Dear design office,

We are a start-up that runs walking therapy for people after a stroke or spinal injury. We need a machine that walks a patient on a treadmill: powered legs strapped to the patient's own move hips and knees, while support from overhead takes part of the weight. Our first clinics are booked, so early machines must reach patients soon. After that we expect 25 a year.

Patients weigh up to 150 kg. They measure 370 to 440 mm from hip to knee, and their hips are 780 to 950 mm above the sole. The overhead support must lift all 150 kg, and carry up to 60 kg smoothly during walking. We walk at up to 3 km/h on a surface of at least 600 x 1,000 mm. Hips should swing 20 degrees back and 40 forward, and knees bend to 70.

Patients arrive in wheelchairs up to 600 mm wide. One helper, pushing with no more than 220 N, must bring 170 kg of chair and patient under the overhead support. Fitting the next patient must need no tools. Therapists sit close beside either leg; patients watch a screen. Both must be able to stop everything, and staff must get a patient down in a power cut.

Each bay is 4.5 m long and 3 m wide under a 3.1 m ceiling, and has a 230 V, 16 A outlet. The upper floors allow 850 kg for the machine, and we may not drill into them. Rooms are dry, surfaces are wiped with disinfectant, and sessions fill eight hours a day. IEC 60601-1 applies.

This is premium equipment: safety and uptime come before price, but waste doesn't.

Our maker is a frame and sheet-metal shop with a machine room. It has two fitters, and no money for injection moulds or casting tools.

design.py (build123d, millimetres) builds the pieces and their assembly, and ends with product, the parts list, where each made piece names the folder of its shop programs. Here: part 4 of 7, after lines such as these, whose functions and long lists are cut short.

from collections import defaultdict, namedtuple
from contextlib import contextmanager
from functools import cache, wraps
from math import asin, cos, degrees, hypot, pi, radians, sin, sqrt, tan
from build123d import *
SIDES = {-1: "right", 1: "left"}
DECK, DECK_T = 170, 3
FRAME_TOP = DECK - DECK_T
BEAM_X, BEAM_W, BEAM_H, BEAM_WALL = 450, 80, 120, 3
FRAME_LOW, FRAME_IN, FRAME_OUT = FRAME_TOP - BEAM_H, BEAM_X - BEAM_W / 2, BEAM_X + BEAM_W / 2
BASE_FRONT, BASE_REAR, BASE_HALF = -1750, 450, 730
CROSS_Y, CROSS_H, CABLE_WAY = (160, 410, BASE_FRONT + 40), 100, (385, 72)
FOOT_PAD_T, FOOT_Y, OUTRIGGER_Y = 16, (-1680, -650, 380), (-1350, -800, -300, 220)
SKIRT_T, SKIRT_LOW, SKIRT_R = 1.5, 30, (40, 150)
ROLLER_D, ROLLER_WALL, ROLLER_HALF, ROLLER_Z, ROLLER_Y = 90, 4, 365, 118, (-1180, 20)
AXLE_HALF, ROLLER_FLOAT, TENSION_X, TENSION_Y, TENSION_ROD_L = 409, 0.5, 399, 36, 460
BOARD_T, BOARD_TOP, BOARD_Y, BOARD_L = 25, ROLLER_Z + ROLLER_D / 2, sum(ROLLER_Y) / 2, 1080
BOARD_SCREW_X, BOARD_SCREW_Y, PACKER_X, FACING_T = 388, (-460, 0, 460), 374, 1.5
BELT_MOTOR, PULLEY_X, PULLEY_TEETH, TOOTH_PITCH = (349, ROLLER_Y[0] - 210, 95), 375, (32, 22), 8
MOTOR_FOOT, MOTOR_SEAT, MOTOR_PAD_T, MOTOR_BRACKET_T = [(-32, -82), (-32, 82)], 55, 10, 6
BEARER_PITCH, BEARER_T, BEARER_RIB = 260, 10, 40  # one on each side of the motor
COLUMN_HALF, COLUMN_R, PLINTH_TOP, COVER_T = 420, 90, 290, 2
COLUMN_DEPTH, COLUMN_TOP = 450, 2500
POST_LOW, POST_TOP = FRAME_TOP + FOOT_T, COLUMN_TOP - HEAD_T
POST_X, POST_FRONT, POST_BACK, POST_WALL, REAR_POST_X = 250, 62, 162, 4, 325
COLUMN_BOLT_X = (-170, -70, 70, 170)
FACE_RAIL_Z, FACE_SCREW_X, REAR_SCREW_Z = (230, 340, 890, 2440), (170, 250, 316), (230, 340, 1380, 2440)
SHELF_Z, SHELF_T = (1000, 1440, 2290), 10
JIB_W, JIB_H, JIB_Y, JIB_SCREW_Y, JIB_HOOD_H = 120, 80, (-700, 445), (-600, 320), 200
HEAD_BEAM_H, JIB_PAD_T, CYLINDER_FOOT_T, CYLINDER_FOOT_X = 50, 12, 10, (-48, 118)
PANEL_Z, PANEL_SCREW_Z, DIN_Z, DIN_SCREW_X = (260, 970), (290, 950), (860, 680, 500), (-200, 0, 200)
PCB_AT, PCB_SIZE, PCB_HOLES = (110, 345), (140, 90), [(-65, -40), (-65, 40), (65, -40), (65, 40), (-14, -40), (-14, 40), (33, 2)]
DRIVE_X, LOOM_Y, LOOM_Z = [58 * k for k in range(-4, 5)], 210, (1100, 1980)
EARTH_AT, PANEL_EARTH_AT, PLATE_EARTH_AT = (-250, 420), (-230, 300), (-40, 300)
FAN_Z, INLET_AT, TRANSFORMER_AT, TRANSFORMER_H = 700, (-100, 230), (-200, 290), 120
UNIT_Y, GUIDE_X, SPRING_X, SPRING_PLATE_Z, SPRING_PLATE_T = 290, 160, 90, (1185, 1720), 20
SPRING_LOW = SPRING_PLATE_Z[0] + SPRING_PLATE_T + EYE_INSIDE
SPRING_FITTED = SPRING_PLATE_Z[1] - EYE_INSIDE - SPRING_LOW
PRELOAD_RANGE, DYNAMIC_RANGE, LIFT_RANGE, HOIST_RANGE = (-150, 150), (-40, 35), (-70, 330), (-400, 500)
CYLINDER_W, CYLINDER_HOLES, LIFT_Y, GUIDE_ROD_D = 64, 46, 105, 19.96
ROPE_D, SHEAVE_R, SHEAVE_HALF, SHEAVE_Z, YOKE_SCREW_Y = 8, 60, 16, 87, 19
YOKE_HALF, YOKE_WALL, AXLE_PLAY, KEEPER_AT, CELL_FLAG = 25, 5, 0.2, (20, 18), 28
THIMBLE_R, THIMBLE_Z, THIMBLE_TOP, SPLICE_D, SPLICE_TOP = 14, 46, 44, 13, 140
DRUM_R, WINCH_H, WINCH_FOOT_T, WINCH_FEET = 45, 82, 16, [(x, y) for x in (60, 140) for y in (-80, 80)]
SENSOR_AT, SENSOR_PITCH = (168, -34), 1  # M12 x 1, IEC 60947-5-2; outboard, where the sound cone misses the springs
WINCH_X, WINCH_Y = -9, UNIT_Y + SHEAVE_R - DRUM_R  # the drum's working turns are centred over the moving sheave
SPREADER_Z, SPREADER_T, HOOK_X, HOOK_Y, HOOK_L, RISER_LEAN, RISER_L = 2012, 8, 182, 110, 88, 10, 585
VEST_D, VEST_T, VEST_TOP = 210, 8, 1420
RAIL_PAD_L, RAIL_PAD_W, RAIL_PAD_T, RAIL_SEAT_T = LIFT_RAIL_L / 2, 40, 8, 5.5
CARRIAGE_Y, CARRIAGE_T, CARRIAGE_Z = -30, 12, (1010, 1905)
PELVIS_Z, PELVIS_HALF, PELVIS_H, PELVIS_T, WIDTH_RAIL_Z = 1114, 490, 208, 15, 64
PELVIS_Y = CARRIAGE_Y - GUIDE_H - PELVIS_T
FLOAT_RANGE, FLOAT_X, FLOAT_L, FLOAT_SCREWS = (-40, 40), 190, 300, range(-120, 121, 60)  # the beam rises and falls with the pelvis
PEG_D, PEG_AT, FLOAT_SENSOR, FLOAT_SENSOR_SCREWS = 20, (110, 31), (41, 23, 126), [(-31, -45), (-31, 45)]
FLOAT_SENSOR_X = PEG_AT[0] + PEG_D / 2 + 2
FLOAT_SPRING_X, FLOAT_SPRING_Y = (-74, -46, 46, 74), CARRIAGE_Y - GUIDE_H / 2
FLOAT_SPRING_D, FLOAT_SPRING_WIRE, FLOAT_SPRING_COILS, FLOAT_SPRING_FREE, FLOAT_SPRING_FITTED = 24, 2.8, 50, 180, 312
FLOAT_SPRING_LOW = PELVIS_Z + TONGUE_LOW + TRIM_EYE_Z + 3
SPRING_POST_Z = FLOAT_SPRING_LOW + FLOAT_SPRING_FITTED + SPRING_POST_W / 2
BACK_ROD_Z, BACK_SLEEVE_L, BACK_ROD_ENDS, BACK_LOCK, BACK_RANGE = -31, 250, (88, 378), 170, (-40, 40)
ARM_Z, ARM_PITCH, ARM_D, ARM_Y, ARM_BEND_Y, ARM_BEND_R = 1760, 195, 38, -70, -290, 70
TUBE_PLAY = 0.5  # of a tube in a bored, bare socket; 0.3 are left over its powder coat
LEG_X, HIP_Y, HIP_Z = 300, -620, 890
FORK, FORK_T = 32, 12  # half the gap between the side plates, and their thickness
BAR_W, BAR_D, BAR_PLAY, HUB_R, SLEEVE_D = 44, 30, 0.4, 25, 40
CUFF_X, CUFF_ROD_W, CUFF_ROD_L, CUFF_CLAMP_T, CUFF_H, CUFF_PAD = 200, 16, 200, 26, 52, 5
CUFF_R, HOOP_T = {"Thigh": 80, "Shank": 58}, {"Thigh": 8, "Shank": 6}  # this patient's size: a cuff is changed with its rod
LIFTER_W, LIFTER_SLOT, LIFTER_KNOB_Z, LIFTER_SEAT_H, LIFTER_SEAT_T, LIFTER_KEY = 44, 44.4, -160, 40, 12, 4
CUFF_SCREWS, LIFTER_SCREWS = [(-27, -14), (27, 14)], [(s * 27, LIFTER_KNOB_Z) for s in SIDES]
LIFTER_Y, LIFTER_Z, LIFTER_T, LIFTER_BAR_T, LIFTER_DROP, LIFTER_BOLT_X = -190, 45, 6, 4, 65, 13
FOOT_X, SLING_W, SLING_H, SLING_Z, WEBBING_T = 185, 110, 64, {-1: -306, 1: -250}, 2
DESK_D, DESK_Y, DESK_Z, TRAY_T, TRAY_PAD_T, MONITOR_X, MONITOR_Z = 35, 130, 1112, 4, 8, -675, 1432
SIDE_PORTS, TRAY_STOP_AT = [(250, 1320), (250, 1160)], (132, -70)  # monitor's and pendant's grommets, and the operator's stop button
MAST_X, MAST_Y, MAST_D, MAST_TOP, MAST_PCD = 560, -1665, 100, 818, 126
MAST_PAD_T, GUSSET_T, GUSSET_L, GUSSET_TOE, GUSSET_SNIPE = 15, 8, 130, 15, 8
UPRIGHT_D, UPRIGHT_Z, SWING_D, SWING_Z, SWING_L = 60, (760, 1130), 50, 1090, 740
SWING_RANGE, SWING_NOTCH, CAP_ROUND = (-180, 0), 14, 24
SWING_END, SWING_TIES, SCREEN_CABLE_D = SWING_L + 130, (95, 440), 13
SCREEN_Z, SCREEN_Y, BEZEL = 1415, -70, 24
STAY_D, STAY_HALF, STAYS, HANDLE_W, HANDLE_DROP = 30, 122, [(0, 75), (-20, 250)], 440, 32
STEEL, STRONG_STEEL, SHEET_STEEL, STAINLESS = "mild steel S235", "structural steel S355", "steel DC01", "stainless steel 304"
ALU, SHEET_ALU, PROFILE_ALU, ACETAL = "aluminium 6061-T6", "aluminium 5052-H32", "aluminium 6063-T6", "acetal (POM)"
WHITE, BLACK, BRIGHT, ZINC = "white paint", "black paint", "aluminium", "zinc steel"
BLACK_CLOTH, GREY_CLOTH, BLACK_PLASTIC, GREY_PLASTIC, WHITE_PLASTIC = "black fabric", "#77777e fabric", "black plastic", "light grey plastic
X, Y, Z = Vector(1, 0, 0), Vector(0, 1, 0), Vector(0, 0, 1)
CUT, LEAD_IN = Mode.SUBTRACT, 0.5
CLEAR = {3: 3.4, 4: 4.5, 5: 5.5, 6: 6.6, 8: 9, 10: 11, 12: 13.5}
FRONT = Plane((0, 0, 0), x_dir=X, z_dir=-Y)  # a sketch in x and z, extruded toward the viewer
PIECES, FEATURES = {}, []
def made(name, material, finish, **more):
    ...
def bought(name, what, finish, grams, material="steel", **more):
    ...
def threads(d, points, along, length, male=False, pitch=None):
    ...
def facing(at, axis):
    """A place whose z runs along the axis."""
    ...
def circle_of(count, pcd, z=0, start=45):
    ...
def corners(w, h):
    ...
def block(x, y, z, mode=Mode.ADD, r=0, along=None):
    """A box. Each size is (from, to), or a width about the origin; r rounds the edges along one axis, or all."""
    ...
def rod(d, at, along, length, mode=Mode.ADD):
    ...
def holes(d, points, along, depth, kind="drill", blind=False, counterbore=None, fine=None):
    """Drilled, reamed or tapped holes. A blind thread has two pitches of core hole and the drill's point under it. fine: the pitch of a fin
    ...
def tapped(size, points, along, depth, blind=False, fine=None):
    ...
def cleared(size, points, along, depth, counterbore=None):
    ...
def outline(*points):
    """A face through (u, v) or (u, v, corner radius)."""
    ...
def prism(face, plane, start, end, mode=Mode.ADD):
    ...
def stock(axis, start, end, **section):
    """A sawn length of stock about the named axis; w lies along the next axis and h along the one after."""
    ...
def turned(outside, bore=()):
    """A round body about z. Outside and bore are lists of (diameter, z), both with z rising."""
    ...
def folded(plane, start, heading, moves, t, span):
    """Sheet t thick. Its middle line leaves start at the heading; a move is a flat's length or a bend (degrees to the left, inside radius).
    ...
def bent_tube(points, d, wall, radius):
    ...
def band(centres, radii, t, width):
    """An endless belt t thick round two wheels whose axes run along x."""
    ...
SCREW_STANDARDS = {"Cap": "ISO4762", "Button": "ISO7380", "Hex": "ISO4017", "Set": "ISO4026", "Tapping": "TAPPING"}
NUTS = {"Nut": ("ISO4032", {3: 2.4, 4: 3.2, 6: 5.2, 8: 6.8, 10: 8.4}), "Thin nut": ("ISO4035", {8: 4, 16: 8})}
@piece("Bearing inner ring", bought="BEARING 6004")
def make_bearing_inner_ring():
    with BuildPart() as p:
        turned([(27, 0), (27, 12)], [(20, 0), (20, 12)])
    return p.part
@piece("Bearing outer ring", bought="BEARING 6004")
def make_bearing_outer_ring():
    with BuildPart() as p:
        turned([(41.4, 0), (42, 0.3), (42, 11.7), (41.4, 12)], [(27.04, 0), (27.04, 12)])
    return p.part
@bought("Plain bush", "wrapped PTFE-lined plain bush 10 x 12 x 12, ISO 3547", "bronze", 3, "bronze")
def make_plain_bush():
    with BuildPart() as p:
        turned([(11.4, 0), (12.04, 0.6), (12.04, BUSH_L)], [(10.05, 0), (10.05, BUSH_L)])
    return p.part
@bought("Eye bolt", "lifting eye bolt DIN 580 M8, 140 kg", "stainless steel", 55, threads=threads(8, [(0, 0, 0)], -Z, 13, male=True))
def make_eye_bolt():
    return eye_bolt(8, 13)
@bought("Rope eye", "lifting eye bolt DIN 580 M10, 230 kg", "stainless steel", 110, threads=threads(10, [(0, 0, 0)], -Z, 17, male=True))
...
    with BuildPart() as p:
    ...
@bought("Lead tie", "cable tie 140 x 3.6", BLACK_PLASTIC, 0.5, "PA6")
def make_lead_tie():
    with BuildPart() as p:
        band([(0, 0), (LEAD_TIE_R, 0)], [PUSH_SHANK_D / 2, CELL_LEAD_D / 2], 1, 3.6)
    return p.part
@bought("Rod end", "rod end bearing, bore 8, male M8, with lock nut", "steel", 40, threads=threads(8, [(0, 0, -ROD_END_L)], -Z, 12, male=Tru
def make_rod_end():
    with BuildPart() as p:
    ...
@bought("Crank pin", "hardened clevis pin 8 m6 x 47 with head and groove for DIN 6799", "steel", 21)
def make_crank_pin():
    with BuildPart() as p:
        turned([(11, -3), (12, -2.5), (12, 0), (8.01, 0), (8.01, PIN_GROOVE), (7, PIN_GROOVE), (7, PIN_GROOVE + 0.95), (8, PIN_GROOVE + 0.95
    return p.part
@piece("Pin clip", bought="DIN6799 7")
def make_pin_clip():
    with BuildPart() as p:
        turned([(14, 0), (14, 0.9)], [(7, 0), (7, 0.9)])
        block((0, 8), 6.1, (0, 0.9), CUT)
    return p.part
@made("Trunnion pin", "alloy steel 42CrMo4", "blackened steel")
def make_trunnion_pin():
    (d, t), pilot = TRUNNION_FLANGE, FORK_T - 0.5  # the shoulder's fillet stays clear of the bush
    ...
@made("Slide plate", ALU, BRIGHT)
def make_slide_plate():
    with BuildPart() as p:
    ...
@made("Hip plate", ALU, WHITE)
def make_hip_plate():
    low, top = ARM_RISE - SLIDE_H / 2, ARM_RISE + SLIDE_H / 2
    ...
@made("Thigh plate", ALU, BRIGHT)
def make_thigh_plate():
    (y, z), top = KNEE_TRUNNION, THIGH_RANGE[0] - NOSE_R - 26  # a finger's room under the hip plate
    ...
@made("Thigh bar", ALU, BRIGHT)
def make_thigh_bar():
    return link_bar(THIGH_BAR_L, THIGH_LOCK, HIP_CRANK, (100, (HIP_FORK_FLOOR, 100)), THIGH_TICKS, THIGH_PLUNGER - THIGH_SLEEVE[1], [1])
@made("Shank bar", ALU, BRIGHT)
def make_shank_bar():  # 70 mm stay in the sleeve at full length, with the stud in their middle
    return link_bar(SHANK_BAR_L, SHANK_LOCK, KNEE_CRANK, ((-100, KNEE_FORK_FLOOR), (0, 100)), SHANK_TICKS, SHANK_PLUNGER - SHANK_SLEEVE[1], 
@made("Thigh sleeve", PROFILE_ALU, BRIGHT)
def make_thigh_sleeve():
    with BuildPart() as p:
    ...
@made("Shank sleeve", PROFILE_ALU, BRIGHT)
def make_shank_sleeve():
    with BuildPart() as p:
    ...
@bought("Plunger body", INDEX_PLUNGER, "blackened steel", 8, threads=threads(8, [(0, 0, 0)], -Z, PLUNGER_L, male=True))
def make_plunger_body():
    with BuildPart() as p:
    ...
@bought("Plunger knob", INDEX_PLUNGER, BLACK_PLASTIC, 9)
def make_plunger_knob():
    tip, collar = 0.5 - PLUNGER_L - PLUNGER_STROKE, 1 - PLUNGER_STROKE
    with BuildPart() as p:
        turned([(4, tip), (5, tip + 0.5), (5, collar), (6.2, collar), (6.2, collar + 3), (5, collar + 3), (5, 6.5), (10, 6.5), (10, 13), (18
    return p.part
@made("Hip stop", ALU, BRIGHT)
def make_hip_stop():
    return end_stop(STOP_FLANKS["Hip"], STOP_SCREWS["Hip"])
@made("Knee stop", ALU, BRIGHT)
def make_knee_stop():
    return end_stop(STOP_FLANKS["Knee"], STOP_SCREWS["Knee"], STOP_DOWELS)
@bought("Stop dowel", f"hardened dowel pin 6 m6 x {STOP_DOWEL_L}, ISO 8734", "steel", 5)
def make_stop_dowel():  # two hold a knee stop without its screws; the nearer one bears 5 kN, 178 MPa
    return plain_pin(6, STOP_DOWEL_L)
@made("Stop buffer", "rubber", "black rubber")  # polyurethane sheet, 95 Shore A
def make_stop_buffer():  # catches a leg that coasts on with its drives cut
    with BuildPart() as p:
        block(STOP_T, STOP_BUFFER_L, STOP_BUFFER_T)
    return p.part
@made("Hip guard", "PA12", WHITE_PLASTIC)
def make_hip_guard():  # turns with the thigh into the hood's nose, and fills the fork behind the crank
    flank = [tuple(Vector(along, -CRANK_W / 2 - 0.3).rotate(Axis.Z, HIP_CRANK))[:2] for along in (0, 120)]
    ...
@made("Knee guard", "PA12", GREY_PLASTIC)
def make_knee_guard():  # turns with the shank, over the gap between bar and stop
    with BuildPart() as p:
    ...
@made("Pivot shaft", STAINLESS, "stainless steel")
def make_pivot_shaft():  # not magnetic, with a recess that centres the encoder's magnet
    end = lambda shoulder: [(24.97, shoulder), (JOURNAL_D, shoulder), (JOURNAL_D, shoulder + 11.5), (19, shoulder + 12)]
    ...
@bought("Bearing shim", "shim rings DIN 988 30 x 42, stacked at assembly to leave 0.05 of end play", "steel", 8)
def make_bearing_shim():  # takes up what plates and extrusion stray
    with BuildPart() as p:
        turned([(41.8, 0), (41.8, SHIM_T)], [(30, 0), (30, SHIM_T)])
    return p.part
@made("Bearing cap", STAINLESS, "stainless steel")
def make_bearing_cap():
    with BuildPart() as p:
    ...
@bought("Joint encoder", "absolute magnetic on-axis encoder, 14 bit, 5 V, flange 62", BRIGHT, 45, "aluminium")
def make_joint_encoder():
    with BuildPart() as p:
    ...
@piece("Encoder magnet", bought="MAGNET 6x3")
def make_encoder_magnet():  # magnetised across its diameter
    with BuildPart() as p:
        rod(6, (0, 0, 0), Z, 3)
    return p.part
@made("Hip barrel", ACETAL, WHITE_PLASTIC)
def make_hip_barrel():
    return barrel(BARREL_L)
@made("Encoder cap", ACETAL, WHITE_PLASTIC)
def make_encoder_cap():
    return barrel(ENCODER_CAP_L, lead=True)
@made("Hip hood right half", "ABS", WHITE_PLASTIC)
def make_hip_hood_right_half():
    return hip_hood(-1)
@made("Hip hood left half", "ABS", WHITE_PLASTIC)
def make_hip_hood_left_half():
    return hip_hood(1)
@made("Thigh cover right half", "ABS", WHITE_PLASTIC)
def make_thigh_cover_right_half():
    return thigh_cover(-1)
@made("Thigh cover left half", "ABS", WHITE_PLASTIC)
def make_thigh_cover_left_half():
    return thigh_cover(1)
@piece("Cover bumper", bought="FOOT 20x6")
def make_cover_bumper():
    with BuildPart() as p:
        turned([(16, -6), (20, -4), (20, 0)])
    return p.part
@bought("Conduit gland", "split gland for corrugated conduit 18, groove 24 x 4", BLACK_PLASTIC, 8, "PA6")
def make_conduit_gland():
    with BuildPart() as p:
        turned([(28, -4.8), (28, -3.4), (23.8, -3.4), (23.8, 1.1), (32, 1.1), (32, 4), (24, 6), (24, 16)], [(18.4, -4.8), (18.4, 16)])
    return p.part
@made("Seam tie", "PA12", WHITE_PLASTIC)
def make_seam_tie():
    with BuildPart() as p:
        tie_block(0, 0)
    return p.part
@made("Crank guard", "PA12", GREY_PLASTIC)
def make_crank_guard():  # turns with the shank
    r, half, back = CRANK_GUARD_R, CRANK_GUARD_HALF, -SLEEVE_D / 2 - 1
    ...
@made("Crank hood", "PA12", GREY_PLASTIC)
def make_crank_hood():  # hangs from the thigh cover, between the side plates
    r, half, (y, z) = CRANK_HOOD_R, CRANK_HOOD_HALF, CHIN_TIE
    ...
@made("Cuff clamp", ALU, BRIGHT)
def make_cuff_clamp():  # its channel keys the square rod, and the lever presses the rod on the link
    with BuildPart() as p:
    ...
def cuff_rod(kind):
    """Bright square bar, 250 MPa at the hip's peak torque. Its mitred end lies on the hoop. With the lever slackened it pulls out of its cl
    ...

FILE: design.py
def cuff_hoop(kind):
    """The thigh's hoop bears 150 MPa at the hip's peak torque, and half of that at rated torque."""
    radius, t = CUFF_R[kind], HOOP_T[kind]
    with BuildPart() as p:
        folded(Plane.XY, (radius + t / 2, -15), 90, [15, (180, radius), 15], t, (1 - CUFF_H / 2, CUFF_H / 2 - 1))
    return p.part


def cuff_band(radius):
    with BuildPart() as p:
        folded(Plane.XY, (1, CUFF_PAD / 2 - radius), 0, [(358, radius - CUFF_PAD)], CUFF_PAD, (-CUFF_H / 2, CUFF_H / 2))
    return p.part


@made("Thigh cuff rod", STRONG_STEEL, ZINC)
def make_thigh_cuff_rod():
    return cuff_rod("Thigh")


@made("Shank cuff rod", STRONG_STEEL, ZINC)
def make_shank_cuff_rod():
    return cuff_rod("Shank")


@made("Thigh cuff hoop", STRONG_STEEL, ZINC)
def make_thigh_cuff_hoop():
    return cuff_hoop("Thigh")


@made("Shank cuff hoop", STRONG_STEEL, ZINC)
def make_shank_cuff_hoop():
    return cuff_hoop("Shank")


@made("Thigh cuff band", "fabric", BLACK_CLOTH)
def make_thigh_cuff_band():
    return cuff_band(CUFF_R["Thigh"])


@made("Shank cuff band", "fabric", BLACK_CLOTH)
def make_shank_cuff_band():
    return cuff_band(CUFF_R["Shank"])


def cuff_tab(radius):
    """Closes the band in front."""
    start = Vector(radius + WEBBING_T / 2, 0).rotate(Axis.Z, -150)
    with BuildPart() as p:
        folded(Plane.XY, (start.X, start.Y), -60, [(120, radius)], WEBBING_T, (-19, 19))
    return p.part


@made("Thigh cuff tab", "fabric", BLACK_CLOTH)
def make_thigh_cuff_tab():
    return cuff_tab(CUFF_R["Thigh"])


@made("Shank cuff tab", "fabric", BLACK_CLOTH)
def make_shank_cuff_tab():
    return cuff_tab(CUFF_R["Shank"])


# A transfer takes no tool: each foot lifter lifts off its seat after a turn of its knob, and the cuffs pull out.
# At full width and full lift the bare legs leave 660 mm, up to 1 m above the belt: a wheelchair backs in until its patient sits under the rope.
@made("Lifter seat", ALU, BRIGHT)
def make_lifter_seat():  # its channel keys the arm
    front = -LIFTER_SEAT_T - LIFTER_KEY
    with BuildPart() as p:
        block(2 * FORK + 2, (front, 0), LIFTER_SEAT_H, r=4, along=Axis.Y)
        block(LIFTER_SLOT, (front, -LIFTER_SEAT_T), LIFTER_SEAT_H, CUT)
        cleared(5, [(x, 0, 0) for x, _ in LIFTER_SCREWS], -Y, -front)
        tapped(8, [(0, 0, 0)], -Y, LIFTER_SEAT_T)
    return p.part


@bought("Lifter knob", "star knob DIN 6336, 32 across, with stud M8 x 17", BLACK_PLASTIC, 25, threads=threads(8, [(0, 0, 0)], -Z, 17, male=True))
def make_lifter_knob():
    with BuildPart() as p:
        turned([(7, -17), (8, -16.5), (8, 0), (18, 0), (18, 9), (32, 11), (32, 19), (26, 21)])
        for at in circle_of(7, 37):
            rod(10, at, Z, 21, CUT)
    return p.part


@made("Lifter arm", STAINLESS, "stainless steel")
def make_lifter_arm():  # its forked foot rests on the knob's stud
    foot, lean, r = LIFTER_SEAT_H + 6, 70, 12
    swing, seat, low = r + LIFTER_T / 2, SLEEVE_D / 2 + LIFTER_SEAT_T, LIFTER_KNOB_Z - LIFTER_SEAT_H / 2
    slant = (-LIFTER_Y - seat - LIFTER_T - 2 * swing * (1 - cos(radians(lean)))) / sin(radians(lean))
    upright = LIFTER_Z + 14 - low - foot - 2 * swing * sin(radians(lean)) - slant * cos(radians(lean))
    with BuildPart() as p:
        folded(Plane.YZ, (-seat - LIFTER_T / 2, low), 90, [foot, (lean, r), slant, (-lean, r), upright], LIFTER_T, (-LIFTER_W / 2, LIFTER_W / 2))
        with BuildSketch(FRONT.offset(seat)), Locations((0, low)):
            SlotOverall(LIFTER_SEAT_H + 8, CLEAR[8], rotation=90)
        extrude(amount=LIFTER_T, mode=CUT)
        tapped(5, [(s * LIFTER_BOLT_X, LIFTER_Y, LIFTER_Z) for s in SIDES], Y, LIFTER_T)
    return p.part


@made("Lifter bar", STAINLESS, "stainless steel")
def make_lifter_bar():
    with BuildPart() as p:
        with BuildSketch(FRONT):
            with Locations((122, 0)):
                RectangleRounded(288, 28, 8)
            with Locations((FOOT_X, -LIFTER_DROP)):
                RectangleRounded(164, 16, 5)
            with Locations((FOOT_X, -LIFTER_DROP / 2)), GridLocations(90, 0, 2, 1):
                Rectangle(7, LIFTER_DROP)
            with Locations((145, 0)), GridLocations(22, 0, 10, 1):
                SlotOverall(15, 9, mode=CUT)
            with Locations((FOOT_X, -LIFTER_DROP)), GridLocations(18, 0, 9, 1):
                Circle(3, mode=CUT)
        extrude(amount=LIFTER_BAR_T / 2, both=True)
        cleared(5, [(s * LIFTER_BOLT_X, -LIFTER_BAR_T / 2, 0) for s in SIDES], Y, LIFTER_BAR_T)
    return p.part


STRAP_TOP, STRAP_L, STRAP_FOLD = LIFTER_Z - LIFTER_DROP + 8, 480, 170


def foot_strap(side):
    """Elastic webbing, hung over the bar at the length that the foot needs. Its spare tail is folded up; let out, the sole hangs up to 610 under the knee."""
    drop = STRAP_TOP - SLING_Z[side] - SLING_H / 2
    with BuildPart() as p:
        folded(Plane.YZ, (47, WEBBING_T / 2 - drop), 180, [40, (-90, 3), drop - 5, (180, LIFTER_BAR_T / 2), STRAP_FOLD, (-180, WEBBING_T), STRAP_L - STRAP_FOLD - drop], WEBBING_T, (-10, 10))
    return p.part


@made("Right foot strap", "fabric", GREY_CLOTH)
def make_right_foot_strap():
    return foot_strap(-1)


@made("Left foot strap", "fabric", GREY_CLOTH)
def make_left_foot_strap():
    return foot_strap(1)


@bought("Strap cam", "cam buckle for 20 mm webbing", BLACK_PLASTIC, 8, "acetal")
def make_strap_cam():
    with BuildPart() as p:
        block(26, 13, 22, r=2, along=Axis.Z)
        for s in SIDES:
            block(20, (s * LIFTER_BAR_T / 2, s * (LIFTER_BAR_T / 2 + WEBBING_T)), 22, CUT)
    return p.part


@made("Foot sling", "fabric", BLACK_CLOTH)
def make_foot_sling():
    t, r = 4, 18
    flat, rise = SLING_W - 2 * (r + t), SLING_H - 2 * (r + t)
    with BuildPart() as p:
        folded(FRONT, (0.5, (t - SLING_H) / 2), 0, [flat / 2 - 0.5, (90, r), rise, (90, r), flat, (90, r), rise, (90, r), flat / 2 - 0.5], t, (-50, 50))
    return p.part


@made("Heel band", "fabric", BLACK_CLOTH)
def make_heel_band():
    with BuildPart() as p:
        folded(Plane.XY, (SLING_W / 2 + 2, 0), 90, [150, (180, SLING_W / 2), 150], 4, (-12, 48))
    return p.part


@made("Hip strap", "fabric", "#d8432b fabric")
def make_hip_strap():
    with BuildPart() as p:
        half = [(8, 8), (8, -170), (22, -430), (22, -750)]  # folded narrow where it is screwed on
        prism(outline(*half, *[(-x, z) for x, z in half[::-1]]), FRONT, 0, WEBBING_T)
        cleared(5, [(0, 0, 0)], -Y, WEBBING_T)
    return p.part


@bought("Strap buckle", "ladder buckle for 45 mm webbing", BLACK_PLASTIC, 24, "acetal")
def make_strap_buckle():
    with BuildPart() as p:
        block(58, 9, 66, r=6, along=Axis.Y)
        block(44, WEBBING_T, 66, CUT)
        for s in SIDES:
            block(44, 9, (s * 7, s * 21), CUT)
    return p.part


# ---------------------------------------------------------------- Operator's desk and patient screen

DESK_IN = -POST_X - 30  # where the socket stands on the column post
TRAY_AT = (MONITOR_X + 50, DESK_Y - 25, DESK_Z + DESK_D / 2 + TRAY_PAD_T)
TRAY_PAD_AT, TRAY_SCREWS, KEYBOARD_SCREWS = (95, 25), corners(96, 36), [(-150, -100), (60, -100)]
SOCKET_D, SOCKET_WALL, SOCKET_L, SOCKET_SCREW_X, SOCKET_BOLT_X, DESK_ARM_H = 48.3, 8, 172, -148, -162, MONITOR_Z + 40 - DESK_Z


@made("Desk socket", STEEL, WHITE)
def make_desk_socket():
    with BuildPart() as p:
        stock("X", -SOCKET_L, 0, type="tube", d=SOCKET_D, wall=SOCKET_WALL)
        rod(DESK_D + TUBE_PLAY, (0, 0, 0), -X, SOCKET_L, CUT)
        tapped(6, [(SOCKET_SCREW_X, SOCKET_D / 2, 0)], -Y, 8)
        cleared(6, [(SOCKET_BOLT_X, 0, SOCKET_D / 2)], -Z, SOCKET_D)
    return p.part


@made("Desk arm", STEEL, WHITE)
def make_desk_arm():
    with BuildPart() as p:
        bent_tube([(DESK_IN - MONITOR_X, 0, 0), (0, 0, 0), (0, 0, DESK_ARM_H)], DESK_D, 3, ARM_BEND_R)
        cleared(6, [(DESK_IN + SOCKET_BOLT_X - MONITOR_X, 0, DESK_D / 2)], -Z, DESK_D)
    return p.part


@made("Tray pad", STEEL, WHITE)
def make_tray_pad():
    with BuildPart() as p:
        stock("X", -60, 60, type="rect", w=60, h=TRAY_PAD_T)
        tapped(5, [(x, y, TRAY_PAD_T / 2) for x, y in TRAY_SCREWS], -Z, TRAY_PAD_T)
    return p.part


@made("Monitor plate", STEEL, WHITE)
def make_monitor_plate():  # VESA 100
    with BuildPart() as p:
        block(120, (-3, 0), 120, r=8, along=Axis.Y)
        cleared(4, [(x, 0, z) for x, z in corners(100, 100)], -Y, 3)
    return p.part


def display_case(w, h, depth, screw, pitch):
    """A display whose back lies on y = 0, with a VESA pattern."""
    with BuildPart() as p:
        block(w, (-depth, -18), h, r=10, along=Axis.Y)
        block(w - 90, (-30, 0), h - 80, r=12)
        block(w - 2 * BEZEL + 3, (-depth, 4 - depth), h - 2 * BEZEL + 3, CUT)
        with BuildSketch(FRONT), Locations((0, h / 2 - 72)), GridLocations(w / 4, 0, 3, 1), GridLocations(w / 66, 9, 12, 3):
            Rectangle(w / 110, 4)  # vents
        extrude(amount=2, mode=CUT)
        holes(9, [(s * (w / 2 - 22), -18, k * (h / 2 - 25)) for s in SIDES for k in (-1, 0, 1)], -Y, 5)  # wells of the case's screws
        holes(14, [(s * (w / 2 - 68), 0, z) for s in SIDES for z in (0, -0.3 * h)], -Y, 6)
        tapped(screw, [(x, 0, z) for x, z in corners(pitch, pitch)], -Y, 12)
    return p.part


def display_glass(w, h):
    with BuildPart() as p:
        block(w - 2 * BEZEL, (1, 4), h - 2 * BEZEL)
    return p.part


MONITOR, MONITOR_SIZE = "medical panel computer 21.5 inch, touch, 24 V 60 W, VESA 100, with handle bar", (495, 330, 50)
SCREEN, SCREEN_SIZE = "display 39 inch, 230 V 60 W, VESA 200", (870, 500, 55)


@bought("Monitor", MONITOR, "#2fa3d6 plastic", 5200, "plastic", threads=threads(4, [(x, 0, z) for x, z in corners(100, 100)], -Y, 12))
def make_monitor():
    low, front = -MONITOR_SIZE[1] / 2, -MONITOR_SIZE[2]
    with BuildPart() as p:
        block(HANDLE_W, (front + 2, front + 20), (low - HANDLE_DROP, low + 10), r=6)  # handle bar
        block(HANDLE_W - 30, (front, 0), (low - HANDLE_DROP / 2, low + 20), CUT, 6, Axis.Y)
        add(display_case(*MONITOR_SIZE, 4, 100))
    return p.part


@bought("Monitor glass", MONITOR, "#e6e6f2 plastic", 800, "glass")
def make_monitor_glass():
    return display_glass(*MONITOR_SIZE[:2])


@bought("Patient screen", SCREEN, WHITE_PLASTIC, 5500, "plastic", threads=threads(6, [(x, 0, z) for x, z in corners(200, 200)], -Y, 12))
def make_patient_screen():
    return display_case(*SCREEN_SIZE, 6, 200)


@bought("Screen glass", SCREEN, BLACK_PLASTIC, 2000, "glass")
def make_screen_glass():
    return display_glass(*SCREEN_SIZE[:2])


@made("Keyboard tray", STRONG_STEEL, BLACK)
def make_keyboard_tray():
    with BuildPart() as p:
        prism(outline((-190, -185, 12), (100, -185, 12), (100, -100, 6), (165, -100, 12), (165, 55, 12), (25, 55, 12), (25, 0, 6), (-190, 0, 12)), Plane.XY, 0, TRAY_T)
        cleared(5, [(TRAY_PAD_AT[0] + x, TRAY_PAD_AT[1] + y, TRAY_T) for x, y in TRAY_SCREWS], -Z, TRAY_T)
        cleared(4, [(x, y, TRAY_T) for x, y in KEYBOARD_SCREWS], -Z, TRAY_T)
        holes(22.5, [(*TRAY_STOP_AT, TRAY_T)], -Z, TRAY_T)
    return p.part


@bought("Keyboard", "compact medical keyboard, USB 5 V, two M4 inserts", BLACK_PLASTIC, 500, "plastic", threads=threads(4, [(x, y, 0) for x, y in KEYBOARD_SCREWS], Z, 8))
def make_keyboard():
    slope = Plane((-45, -100, 32), x_dir=X, z_dir=Z.rotate(Axis.X, 15))
    with BuildPart() as p:
        block((-188, 98), (-175, -25), (0, 60), r=8, along=Axis.Z)
        split(bisect_by=slope, keep=Keep.BOTTOM)
        with BuildSketch(slope), GridLocations(19, 24, 14, 5):
            Rectangle(16, 19)
        extrude(amount=4)
        tapped(4, [(x, y, 0) for x, y in KEYBOARD_SCREWS], Z, 8)
    return p.part


@made("Mast flange", STEEL, WHITE)
def make_mast_flange():
    with BuildPart() as p:
        rod(MAST_PCD + 26, (0, 0, 0), Z, 8)
        cleared(8, circle_of(4, MAST_PCD, 8), -Z, 8)
    return p.part


@made("Mast", STEEL, WHITE)
def make_mast():
    with BuildPart() as p:
        stock("Z", DECK + 8 - MAST_TOP, 0, type="tube", d=MAST_D, wall=3)
        cleared(8, [(0, MAST_D / 2, -25)], -Y, 4)
    return p.part


@made("Mast collar", ALU, BRIGHT)
def make_mast_collar():
    seat = UPRIGHT_Z[0] - MAST_TOP
    with BuildPart() as p:
        turned([(MAST_D - 8, seat - 8), (MAST_D - 6.2, seat - 7), (MAST_D - 6.2, 0), (MAST_D, 0), (MAST_D, 12), (72, 40)], [(50, seat - 8), (50, seat), (UPRIGHT_D + TUBE_PLAY, seat), (UPRIGHT_D + TUBE_PLAY, 39), (UPRIGHT_D + 2.5, 40)])
        tapped(8, [(0, MAST_D / 2 - 3, -25)], -Y, 19)
        tapped(8, [(MAST_D / 2 - 3, 0, seat + 8)], -X, 19)
    return p.part


@made("Screen upright", STEEL, WHITE)
def make_screen_upright():
    with BuildPart() as p:
        stock("Z", UPRIGHT_Z[0] - SWING_Z, UPRIGHT_Z[1] - SWING_Z, type="tube", d=UPRIGHT_D, wall=3)
        block(80, (-4, 40), (UPRIGHT_Z[0] - SWING_Z, UPRIGHT_Z[0] - SWING_Z + SWING_NOTCH), CUT)  # the stop screw runs in this notch
        holes(SWING_D + 0.2, [(UPRIGHT_D / 2, 0, 0)], -X, 22)
    return p.part


@made("Swing arm", STEEL, WHITE)
def make_swing_arm():
    with BuildPart() as p:
        stock("X", -10, SWING_END, type="tube", d=SWING_D, wall=2.5)
    return p.part


@bought("Desk arm plug", "soft ribbed plug for tube 35 x 3", "white rubber", 8, "TPE")
def make_desk_arm_plug():
    return tube_plug(DESK_D, 3)


@bought("Swing arm plug", "soft ribbed plug for tube 50 x 2.5", "white rubber", 14, "TPE")
def make_swing_arm_plug():
    return tube_plug(SWING_D, 2.5)


@bought("Cable tie", "cable tie 300 x 4.8", WHITE_PLASTIC, 2, "PA6")
def make_cable_tie():
    with BuildPart() as p:
        band([(0, 0), (0, -(SWING_D + SCREEN_CABLE_D) / 2)], [SWING_D / 2, SCREEN_CABLE_D / 2], 1.2, 4.8)
    return p.part


@made("Upright cap", ALU, BRIGHT)
def make_upright_cap():
    with BuildPart() as p:
        turned([(52, -14), (53.9, -13), (53.9, 0), (UPRIGHT_D, 0), (UPRIGHT_D, 30)])
        fillet(p.edges().sort_by(Axis.Z)[-1], CAP_ROUND)
    return p.part


@made("Screen bracket", STEEL, WHITE)
def make_screen_bracket():  # a channel that carries the VESA 200 pattern
    low, top, t, r = -45, SCREEN_Z - SWING_Z + 125, 3, 3
    with BuildPart() as p:
        folded(Plane.XY, (-123.5, 45), -90, [45 - SCREEN_Y - t - r, (90, r), 238, (90, r), 45 - SCREEN_Y - t - r], t, (low, top))
        prism(outline((45, 60), (60, 60), (60, top), (SCREEN_Y + 35, top)), Plane.YZ, -130, 130, CUT)
        block(160, (SCREEN_Y, SCREEN_Y + t), (0, top - 50), CUT, 20, Axis.Y)
        for s in SIDES:
            holes(SWING_D + 0.3, [(s * (STAY_HALF + t), 0, 0)], X * -s, t)
            cleared(8, [(s * (STAY_HALF + t), y, z) for y, z in STAYS], X * -s, t)
        cleared(6, [(x, SCREEN_Y, SCREEN_Z - SWING_Z + z) for x, z in corners(200, 200)], Y, t)
    return p.part


@made("Bracket stay", ALU, WHITE)
def make_bracket_stay():  # braces the screen bracket's cheeks
    with BuildPart() as p:
        stock("X", -STAY_HALF, STAY_HALF, type="round", d=STAY_D)
        for s in SIDES:
            tapped(8, [(s * STAY_HALF, 0, 0)], X * -s, 18, blind=True)
    return p.part


# ---------------------------------------------------------------- Places, in the order of assembly

PLACES, BODIES, ORDER, JOINS = defaultdict(list), defaultdict(list, frame=[]), [], []
JOINTS, STOPS, LOOPS, COUPLES, DRIVES, SPRINGS, CABLES = ([] for _ in range(7))
STEPS = [ORDER]
ALONG_X = Rot(0, 90, 0)  # lays a piece's z along x


def way_of(frame, way):
    return (frame * Pos(way)).position - frame.position


def point(frame, *at):
    return (frame * Pos(*at)).position


def copy_of(name, at, body):
    PLACES[name].append(at)
    BODIES[body].append(f"{name}-{len(PLACES[name])}")
    return BODIES[body][-1]


def step(copies, way=None, travel=0, **how):
    STEPS[-1].append({"put": copies, **({"from": list(way), "travel": travel} if way is not None else {}), **how})
    return copies


def put(name, at, body="frame", way=None, travel=60, in_place=None, path=None, turn=None, **joins):
    """Places a copy that comes from the given way; each further word is a join, with the copies that it joins."""
    copy, = step([copy_of(name, at, body)], way, travel, **{k: v for k, v in (("in_place", in_place), ("path", path), ("turn", turn)) if v})
    JOINS.extend([copy, other, kind] for kind, others in joins.items() for other in others)
    return copy


# Every thread in the legs, drives and hoist is set with medium threadlocker, which has no join of its own
def fasten(name, frame, points, out, body="frame", sunk=0):
    """Screws whose heads bear at the points of the frame and face out; sunk: how deep they lie in a recess."""
    kind, _, size = name.split()
    PIECES[name] = {"bought": f"{SCREW_STANDARDS[kind]} {size}", "finish": "stainless steel" if kind == "Button" else ZINC}
    return step([copy_of(name, frame * facing(at, out), body) for at in points], way_of(frame, out), float(size.split("x")[1]) + 2 + sunk)


def nuts(name, frame, points, out, body="frame", travel=20):
    kind, d = name.split(" M")
    PIECES[name] = {"bought": f"{NUTS[kind][0]} M{d}", "finish": ZINC}
    step([copy_of(name, frame * facing(at, out), body) for at in points], way_of(frame, out), travel)


@contextmanager
def group(name, way=None, travel=100, **how):
    """What is built aside, and then put in as one."""
    STEPS.append([])
    yield
    ORDER.append({"group": name, "steps": STEPS.pop()})
    step(["@" + name], way, travel, **how)


def joint(name, kind, on, moves, at, axis, span=None, **more):
    JOINTS.append({"name": name, "type": kind, "on": on, "moves": moves, "at": list(at), "axis": list(axis), **({"range": span} if span else {}), **more})


def stop(name, ends, *pairs):
    STOPS.extend({"joint": name, "at": end, "between": pair} for end, pair in zip(ends, pairs * 2))


def bearing(at, outer, inner):
    """A 6004 pressed in along its z. outer and inner: each ring's body, and the copy on which it is tight."""
    rings = step([copy_of("Bearing outer ring", at, outer[0]), copy_of("Bearing inner ring", at, inner[0])], way_of(at, Z), 70)
    JOINS.extend([ring, seat[1], "press"] for ring, seat in zip(rings, (outer, inner)) if seat[1])
    return rings


def turned_over(side, axis):
    """Turns a piece of the left side over for the right."""
    return Rot(*(axis * (90 - 90 * side)))


HERE, RAISED = Location(), {"lift": 130, "winch": -166}
BACK_REST = Pos(0, PELVIS_Y, PELVIS_Z + BACK_ROD_Z) * FRONT.location


def build_base():
    middle = FRAME_LOW + BEAM_H / 2
    with group("base frame"):
        beams = {-1: put("Side beam", Pos(-BEAM_X, 0, middle))}
        ties = [put("Cross beam", Pos(0, y, FRAME_LOW + CROSS_H / 2), way=X, weld=[beams[-1]]) for y in CROSS_Y]
        beams[1] = put("Side beam", Pos(BEAM_X, 0, middle), way=X, weld=ties)
        for y, tie in zip(CROSS_Y[:2], ties):
            put("Column pad", Pos(0, y, FRAME_TOP - 10), way=Z, weld=[tie])
        for foot, end in zip(MOTOR_FOOT, SIDES):
            under = Pos(0, BELT_MOTOR[1] + end * BEARER_PITCH / 2, FRAME_TOP - BEARER_T)
            bearer = put("Deck bearer", under * Pos(0, 0, BEARER_T / 2), way=Z, weld=beams.values())
            rib = put("Bearer rib", under * Pos(0, 0, -BEARER_RIB / 2), way=-Z, weld=[bearer])
            put("Motor pad", Pos(BELT_MOTOR) * Pos(*foot, MOTOR_SEAT - MOTOR_PAD_T / 2) * turned_over(end, Z), way=Y * -end, weld=[rib])
        for s, beam in beams.items():
            put("Board ledge", Pos(s * FRAME_IN, BOARD_Y, BOARD_TOP - BOARD_T) * turned_over(s, Z) * Rot(0, 180, 0), way=X * -s, weld=[beam])
            for y, end in zip(ROLLER_Y, SIDES):
                put("Axle bracket", Pos(s * TENSION_X, y + end * TENSION_Y, ROLLER_Z - 16) * turned_over(-end, Z), way=X * -s, weld=[beam])
            for y in OUTRIGGER_Y + (MAST_Y,) * (s < 0):  # on the left, the mast's pad carries the deck's front corner
                put("Outrigger", Pos(s * (FRAME_OUT + 115), y, FRAME_TOP - 20), way=X * s, weld=[beam])
            for y in FOOT_Y:
                put("Foot pad", Pos(s * BEAM_X, y, FRAME_LOW - FOOT_PAD_T / 2), way=-Z, weld=[beam])
        pad = put("Mast pad", Pos(MAST_X, MAST_Y, FRAME_TOP), way=X, weld=[beams[1]])
        put("Mast gusset", Pos(FRAME_OUT, MAST_Y, FRAME_TOP - MAST_PAD_T), way=X, travel=150, weld=[beams[1], pad])
        for y, end in zip((BASE_FRONT, BASE_REAR), SIDES):
            put("End skirt", Pos(0, y + end * SKIRT_T / 2, SKIRT_LOW), way=Y * end, weld=beams.values())
        for k, at in enumerate(Pos(s * BEAM_X, y, 0) for s in SIDES for y in FOOT_Y):
            with group(f"foot {k + 1}", -Z, 45):
                put("Levelling foot", at)
                nuts("Thin nut M16", at, [(0, 0, FRAME_LOW - FOOT_PAD_T - 8)], Z)


def build_treadmill():
    for s in SIDES:
        put("Frame grommet", facing((CABLE_WAY[0], CROSS_Y[0] + s * BEAM_W / 2, CABLE_WAY[1]), Y * s), way=Y * s, travel=20, snap=["Cross beam-1"])
    with group("running deck", Z, 130):
        board = put("Running board", Pos(0, BOARD_Y, BOARD_TOP - FACING_T))
        slide_face = put("Board facing", Pos(0, BOARD_Y, BOARD_TOP), way=Z, glue=[board])
        put("Board facing", Pos(0, BOARD_Y, BOARD_TOP - BOARD_T + FACING_T), way=-Z, glue=[board])
        for y, end, body in zip(ROLLER_Y, SIDES, ("drive roller", "rear roller")):
            centre = Pos(0, y, ROLLER_Z)
            with group(body, Z, 120):
                tube = put("Roller tube", centre * ALONG_X, body)
                hubs = {s: put("Drive hub" if (s, end) == (1, -1) else "Roller hub", centre * facing(X * s * ROLLER_HALF, X * s), body, X * s, weld=[tube]) for s in SIDES}
                bearing(centre * facing(X * (12 - ROLLER_HALF), -X), (body, hubs[-1]), ("frame", None))
                put("Roller axle", centre * ALONG_X, way=X, travel=850)
                bearing(centre * facing(X * (ROLLER_HALF - 12), X), (body, hubs[1]), ("frame", None))
            joint("belt" if end < 0 else body, "hinge", "frame", body, centre.position, X)
        put("Running belt", Pos(0, 0, ROLLER_Z), way=-X, travel=800)
    fasten("Button screw M5x30", HERE, [(s * BOARD_SCREW_X, BOARD_Y + y, BOARD_TOP) for s in SIDES for y in BOARD_SCREW_Y], Z)
    for s in SIDES:
        put("Deck packer", Pos(s * PACKER_X, BOARD_Y, BOARD_TOP), way=Z, glue=[slide_face])
    motor = Pos(BELT_MOTOR)
    with group("belt drive", Z, 130):
        unit = step([copy_of("Belt motor", motor * ALONG_X, "frame"), copy_of("Belt motor shaft", motor * ALONG_X, "belt motor shaft")])
        put("Motor bracket", motor, way=X, travel=100)
        fasten("Cap screw M6x16", motor * ALONG_X, circle_of(4, 80, MOTOR_BRACKET_T), Z)
        pulley = put("Motor pulley", Pos(PULLEY_X, *BELT_MOTOR[1:]) * ALONG_X, "belt motor shaft", X)
        put("Shaft washer", PLACES["Motor pulley"][0] * Pos(0, 0, 12.5), "belt motor shaft", X)
        fasten("Cap screw M6x16", PLACES["Motor pulley"][0], [(0, 0, 15.5)], Z, "belt motor shaft")
    fasten("Button screw M8x16", motor, [(x, y, MOTOR_SEAT + MOTOR_BRACKET_T) for x, y in MOTOR_FOOT], Z)
    belt = put("Drive belt", Pos(PULLEY_X, ROLLER_Y[0], ROLLER_Z), in_place="wound")  # slipped over the lifted end of the loose axle
    fasten("Hex screw M8x50", HERE, [(s * TENSION_X, ROLLER_Y[0] - TENSION_Y, ROLLER_Z) for s in SIDES], -Y)  # they square the drive roller once, at the works
    step([copy_of("Tension rod", facing((s * TENSION_X, ROLLER_Y[1] - 10 + TENSION_ROD_L, ROLLER_Z), Y), "frame") for s in SIDES], Y, TENSION_ROD_L + 10)
    nuts("Nut M8", HERE, [(s * TENSION_X, BASE_REAR + SKIRT_T, ROLLER_Z) for s in SIDES], Y)
    joint("belt motor", "hinge", "frame", "belt motor shaft", BELT_MOTOR, X)
    COUPLES.append({"follows": "belt motor", "drive": "belt", "between": [pulley, "Drive hub-1"], "belt": belt})
    COUPLES.append({"follows": "rear roller", "drive": "belt", "between": ["Roller tube-2", "Roller tube-1"], "belt": "Running belt-1"})
    DRIVES.append({"joint": "belt", "by": unit, "rated": 33, "peak": 50, "speed": 1230})  # 3.5 km/h


def build_column():
    with group("column", Z):
        foot = put("Foot plate", Pos(0, 0, FRAME_TOP))
        posts = [put("Column post", Pos(s * POST_X, (POST_FRONT + POST_BACK) / 2, 0), way=Z, weld=[foot]) for s in SIDES]
        for s, post in zip(SIDES, posts):
            for z in (LIFT_RAIL_Z - RAIL_PAD_L, LIFT_RAIL_Z):
                put("Rail pad", Pos(s * POST_X, POST_FRONT - RAIL_PAD_T / 2, z), way=-Y, weld=[post])
        shelves = [put("Shelf", Pos(0, UNIT_Y, z), way=Y, weld=posts) for z in SHELF_Z]
        rear = [put("Rear post", Pos(s * REAR_POST_X, REAR_POST_Y, 0), way=Y, weld=[foot, *shelves]) for s in SIDES]
        for z in FACE_RAIL_Z:
            put("Face rail", Pos(0, (POST_FRONT + COVER_T) / 2, z), way=-Y, weld=posts)
        put("Desk socket", Pos(DESK_IN, DESK_Y, DESK_Z), way=-X, weld=posts[:1])
        for s in SIDES:
            put("Pulley stop", Pos(s * GUIDE_X, UNIT_Y, 0), way=Y, travel=200, weld=shelves[2:])
        beams = [put(name, Pos(0, y, POST_TOP - HEAD_BEAM_H / 2), way=Z, travel=80, weld=pair)
                 for name, y, pair in (("Front head beam", (POST_FRONT + POST_BACK) / 2, posts), ("Rear head beam", REAR_POST_Y, rear))]
        head = put("Head plate", Pos(0, 0, POST_TOP), way=Z, weld=beams)
        jib = put("Jib", Pos(0, 0, COLUMN_TOP + JIB_H / 2), way=Z, weld=[head])
        for y in (HIP_Y + SHEAVE_R, UNIT_Y - 2 * SHEAVE_R):
            put("Jib pad", Pos(0, y, JIB_TOP - JIB_PAD_T / 2), way=Z, weld=[jib])
    fasten("Cap screw M12x30", HERE, [(x, y, POST_LOW) for x in COLUMN_BOLT_X for y in CROSS_Y[:2]], Z)
    with group("lift cylinder", Z, 900):
        lift = step([copy_of("Lift cylinder", LIFT, "frame"), copy_of("Lift rod", Pos(0, LIFT_Y, LIFT_YOKE_Z), "carriage")])
        put("Cylinder foot", Pos(0, LIFT_Y, POST_LOW), way=-Z)
        fasten("Cap screw M6x20", HERE, [(x, LIFT_Y + y, POST_LOW) for x, y in CYLINDER_SCREWS], -Z)
    fasten("Cap screw M8x20", HERE, [(x, LIFT_Y, LIFT_LOW) for x in CYLINDER_FOOT_X], Z)
    joint("lift", "slide", "frame", "carriage", (0, LIFT_Y, LIFT_YOKE_Z), Z, LIFT_RANGE)
    stop("lift", LIFT_RANGE, lift)
    DRIVES.append({"joint": "lift", "by": lift, "rated": 4000, "peak": 5000, "speed": 25, "brake": True})


SUPPLY_X, CONTACTOR_X, FUSE_X, FUSE_PITCH = (-210, -92, 110), (160, 235), 50, 8
RAIL_DEVICES = [[("Servo drive", x) for x in DRIVE_X],
                [("Control supply", -220), ("Controller", -70), ("Fuse block", FUSE_X), ("Safety relay", 110), *[("Contactor", x) for x in CONTACTOR_X]],
                [*[("Motor supply", x) for x in SUPPLY_X], ("Circuit breaker", 0), ("Braking resistor", 220)]]
END_BRACKET_X = [(-257, 257), (-254, -186, -142.5, 6, 93, 260), (-267.5, -151, -34.5, 52.5, 167.5, 182.5, 257.5)]


def build_earth_point(at):
    put("Lock washer", at, way=way_of(at, Z), travel=20)
    put("Earth lug", at * Pos(0, 0, 0.7), way=way_of(at, Z), travel=20)
    fasten("Cap screw M6x12", at, [(0, 0, 1.5)], Z)


def build_electrics():
    panel = Pos(0, POST_BACK + 2, 0)
    with group("electrical panel", Y, 320):
        put("Electrical panel", Pos(0, POST_BACK, 0))
        for z, devices, ends in zip(DIN_Z, RAIL_DEVICES, END_BRACKET_X):
            rail = put("Top hat rail", panel * Pos(0, 0, z), way=Y)
            fasten("Button screw M4x8", panel, [(x, 1, z) for x in DIN_SCREW_X], Y)
            nuts("Nut M4", panel, [(x, -2, z) for x in DIN_SCREW_X], -Y)
            for name, x in devices + [("End bracket", x) for x in ends]:
                put(name, panel * Pos(x, 0, z), way=Y, snap=[rail])
        board = panel * facing((PCB_AT[0], 10, PCB_AT[1]), Y)
        step([copy_of("Board spacer", board * Pos(x, y, -10), "frame") for x, y in PCB_HOLES], Y, 20)
        nuts("Nut M3", board, [(x, y, -12) for x, y in PCB_HOLES], -Z)
        earth = panel * facing((PLATE_EARTH_AT[0], 0, PLATE_EARTH_AT[1]), Y)
        build_earth_point(earth)
        nuts("Nut M6", earth, [(0, 0, -2)], -Z)
        put("Interface board", board, way=Y)
        fasten("Cap screw M3x6", board, [(x, y, 1.6) for x, y in PCB_HOLES], Z)
    fasten("Cap screw M5x8", panel, [(s * POST_X, 0, z) for s in SIDES for z in PANEL_SCREW_Z], Y)
    put("Transformer", Pos(*TRANSFORMER_AT, POST_LOW), path=[[0, 0, 20], [0, 280, 0]])
    fasten("Cap screw M10x30", HERE, [(*TRANSFORMER_AT, POST_LOW + 15)], Z, sunk=TRANSFORMER_H - 15)
    build_earth_point(Pos(*EARTH_AT, POST_LOW))
    for s in SIDES:
        step([copy_of("Loom clamp", Pos(s * POST_X, POST_BACK, z) * turned_over(s, Y), "frame") for z in LOOM_Z], Y, 60)
        fasten("Cap screw M5x12", HERE, [(s * POST_X, POST_BACK + 6, z) for z in LOOM_Z], Y)

def build_sheave(name, foot, body, pin="Sheave pin"):
    """A sheave in its yoke, which stands at foot."""
    axle = foot * Pos(0, 0, SHEAVE_Z) * ALONG_X
    put("Sheave yoke", foot * Pos(0, 0, 80), body, Z, 30)
    fasten("Cap screw M8x16", foot, [(0, s * YOKE_SCREW_Y, 5) for s in SIDES], Z, body)
    if pin == "Rope load cell":
        fasten("Cap screw M5x8", axle, [(CELL_FLAG, 0, YOKE_HALF)], Z, body)
    with group(name, Y, 230):
        sheave = put("Sheave", axle, name)
        for z in (-BEARING_W, 0):
            bearing(axle * Pos(0, 0, z), (name, sheave), (body, None))
        for s in SIDES:
            put("Sheave spacer", axle * facing(Z * s * BEARING_W, Z * s), body, X * s)
    put(pin, axle, body, X)
    put("Shaft washer", axle * facing(Z * AXLE_END, -Z), body, -X, 20)
    fasten("Cap screw M6x16", axle, [(0, 0, AXLE_END - 3)], -Z, body)
    joint(name, "hinge", body, name, axle.position, X)


JIB_TOP = COLUMN_TOP + JIB_H + JIB_PAD_T
WINCH_Z = SHELF_Z[2] + SHELF_T + WINCH_H
WINCH, LIFT = Pos(WINCH_X, WINCH_Y, WINCH_Z), Pos(0, LIFT_Y, LIFT_LOW) * Rot(0, 0, -90)


def build_spring_plate(name, body, z, eyes, span):
    """A plate with its top at z, on its cylinder's rod. eyes: 1 if they stand on it, -1 if they hang under it."""
    top = Pos(0, UNIT_Y, z)
    with group(body, path=[[0, 0, 15], [0, 220, 0]]):
        plate = put("Spring plate", top * Pos(0, 0, -SPRING_PLATE_T), body)
        for s in SIDES:
            bush = put("Guide bush", top * Pos(s * GUIDE_X, 0, 0), body, Z, press=[plate])
            put("Eye bolt", top * Pos(s * SPRING_X, 0, min(eyes, 0) * SPRING_PLATE_T) * turned_over(eyes, X), body, Z * eyes)
    fasten("Cap screw M10x40", top, [(0, 0, 0)], Z, body)
    joint(name, "slide", "frame", body, top.position, Z, span)
    return bush


def build_weight_support():
    unit = Pos(0, UNIT_Y, 0)
    low, high = (z + SPRING_PLATE_T for z in SPRING_PLATE_Z)
    preload = [copy_of("Preload cylinder", unit * Pos(0, 0, SHELF_Z[0] - PRELOAD_CASE), "frame"), copy_of("Preload rod", unit * Pos(0, 0, SPRING_PLATE_Z[0]), "preload plate")]
    step(preload, path=[[0, 0, -200], [0, 220, 0]])
    fasten("Cap screw M6x20", unit, [(x, y, SHELF_Z[0] + SHELF_T) for x, y in CYLINDER_SCREWS], Z)
    force = step([copy_of("Force cylinder", unit * Pos(0, 0, SHELF_Z[1] + SHELF_T), "frame"), copy_of("Force rod", unit * Pos(0, 0, SPRING_PLATE_Z[1]), "pulley plate")], Y, 220)
    fasten("Cap screw M6x20", unit, [(x, y, SHELF_Z[1]) for x, y in CYLINDER_SCREWS], -Z)
    build_spring_plate("preload", "preload plate", low, 1, PRELOAD_RANGE)
    stop("preload", PRELOAD_RANGE, preload)
    for s in SIDES:
        spring = put("Unloading spring", unit * Pos(s * SPRING_X, 0, SPRING_LOW), "pulley plate", path=[[0, 0, 230], [0, 220, 0]])  # down through the middle shelf
        SPRINGS.append({"copy": spring, "from": ["preload plate", [s * SPRING_X, UNIT_Y, SPRING_LOW]], "to": ["pulley plate", [s * SPRING_X, UNIT_Y, SPRING_LOW + SPRING_FITTED]]})
    bush = build_spring_plate("unloading", "pulley plate", high, -1, DYNAMIC_RANGE)
    stop("unloading", DYNAMIC_RANGE, force, [bush, "Pulley buffer-2"])
    DRIVES.append({"joint": "preload", "by": preload, "rated": 2000, "peak": 2500, "speed": 25})
    DRIVES.append({"joint": "unloading", "by": force, "rated": 700, "peak": 1500, "speed": 250, "brake": True})
    for s in SIDES:
        collars = [unit * Pos(s * GUIDE_X, 0, z) for z in (SHELF_Z[0] + SHELF_T, SHELF_Z[1] - 14)]
        step([copy_of("Set collar", at, "frame") for at in collars], Y, 180)
        buffer = put("Pulley buffer", unit * Pos(s * GUIDE_X, 0, BUFFER_Z), way=Y, travel=180)
        put("Guide rod", unit * Pos(s * GUIDE_X, 0, SHELF_Z[0]), way=Z, travel=1520, press=[buffer])
        for at in collars:
            fasten("Set screw M6x10", at, [(0, GUIDE_ROD_D / 2 + 10, 7)], Y)
    put("Range sensor", unit * Pos(*SENSOR_AT, SHELF_Z[1] + SHELF_T), way=Z, travel=20)
    put("Range sensor", unit * Pos(-SENSOR_AT[0], SENSOR_AT[1], SHELF_Z[1]) * Rot(180, 0, 0), way=-Z, travel=20)
    build_sheave("moving sheave", unit * Pos(0, 0, high), "pulley plate")
    keepers = [(0, UNIT_Y + end * KEEPER_AT[0], high + KEEPER_AT[1]) for end in SIDES]
    fasten("Cap screw M6x60", Pos(YOKE_HALF, 0, 0), keepers, X, "pulley plate")
    nuts("Nut M6", Pos(-YOKE_HALF, 0, 0), keepers, -X, "pulley plate")
    build_sheave("rear sheave", Pos(0, UNIT_Y - 2 * SHEAVE_R, JIB_TOP), "frame")
    build_sheave("front sheave", Pos(0, HIP_Y + SHEAVE_R, JIB_TOP), "frame", "Rope load cell")
    with group("winch", Y, 430):
        drive = step([copy_of("Winch gearmotor", WINCH, "frame"), copy_of("Winch shaft", WINCH * ALONG_X, "drum")])
        drum = put("Winch drum", WINCH * ALONG_X, "drum", -X, 80)
        put("Shaft washer", WINCH * facing((-34, 0, 0), -X), "drum", -X)
        fasten("Cap screw M6x16", WINCH, [(-37, 0, 0)], -X, "drum")
    fasten("Cap screw M8x25", WINCH * Pos(0, 0, -SHELF_T), WINCH_THREADS, -Z)
    per_degree = radians(DRUM_R)
    joint("winch", "hinge", "frame", "drum", WINCH.position, -X, [round(v / per_degree) for v in HOIST_RANGE])
    joint("hoist", "cord", "frame", "spreader", (0, HIP_Y, COLUMN_TOP + JIB_H), -Z, HOIST_RANGE)
    COUPLES.append({"follows": "hoist", "drive": "winch", "ratio": per_degree, "drum": drum})  # the moving sheave's stroke adds twice its length
    DRIVES.append({"joint": "winch", "by": drive, "rated": 140, "peak": 210, "speed": 60, "brake": True})


def build_harness():
    top, body = Pos(0, HIP_Y, SPREADER_Z), "spreader"
    with group("spreader and harness", Z, 300):
        plate = put("Spreader", top, body)
        put("Spreader pad", top, body, -Z, glue=[plate])
        eye = put("Rope eye", top * Pos(0, 0, SPREADER_T), body, Z)
        nuts("Nut M10", top, [(0, 0, 0)], -Z, body)
        put("Rope thimble", top * Pos(0, 0, SPREADER_T + THIMBLE_Z), body, in_place="opened", linked=[eye])
        hangs = {(a, b): top * Pos(a * HOOK_X, b * HOOK_Y, 0) * turned_over(a, Z) for a, b in corners(2, 2)}
        step([copy_of("Riser hook", at, body) for at in hangs.values()], -Z, 30)
        nuts("Thin nut M8", top, [(x, y, SPREADER_T) for x, y in corners(2 * HOOK_X, 2 * HOOK_Y)], Z, body)
        risers = [copy_of("Riser", at * HOOK_HANG * Pos(0, 0, -HOOK_L) * turned_over(a * b, Z), body) for (a, b), at in hangs.items()]
        step([*risers, copy_of("Harness", Pos(0, HIP_Y, VEST_TOP), body)], in_place="threaded")  # its loops go in through the snap links' gates


def build_float():
    """The sprung slide between carriage and pelvis beam."""
    for s in SIDES:
        rail = facing((s * FLOAT_X, CARRIAGE_Y, PELVIS_Z), -Y)
        put("Float rail", rail, "carriage", -Y)
        fasten("Cap screw M5x20", rail, [(0, y, 9) for y in FLOAT_SCREWS], Z, "carriage")
        for end in SIDES:
            put("Float block", Pos(0, 0, end * WIDTH_RAIL_Z) * rail, "pelvis beam", Z * end, FLOAT_L / 2)
    step([copy_of("Spring post", facing((x, CARRIAGE_Y, SPRING_POST_Z), -Y), "carriage") for x in FLOAT_SPRING_X], -Y, 20)
    for x in FLOAT_SPRING_X:
        low = Vector(x, FLOAT_SPRING_Y, FLOAT_SPRING_LOW)
        spring = put("Float spring", Pos(low), "carriage", -Y)
        SPRINGS.append({"copy": spring, "from": ["pelvis beam", list(low)], "to": ["carriage", list(low + Z * FLOAT_SPRING_FITTED)]})
    sensor = Pos(-FLOAT_SENSOR_X, CARRIAGE_Y, PELVIS_Z + PEG_AT[1])
    put("Float sensor", sensor, "carriage", -Y)
    fasten("Cap screw M4x30", sensor, [(x, -FLOAT_SENSOR[1], z) for x, z in FLOAT_SENSOR_SCREWS], -Y, "carriage")
    joint("pelvis float", "slide", "carriage", "pelvis beam", (0, FLOAT_SPRING_Y, PELVIS_Z), Z, FLOAT_RANGE, after=RAISED)
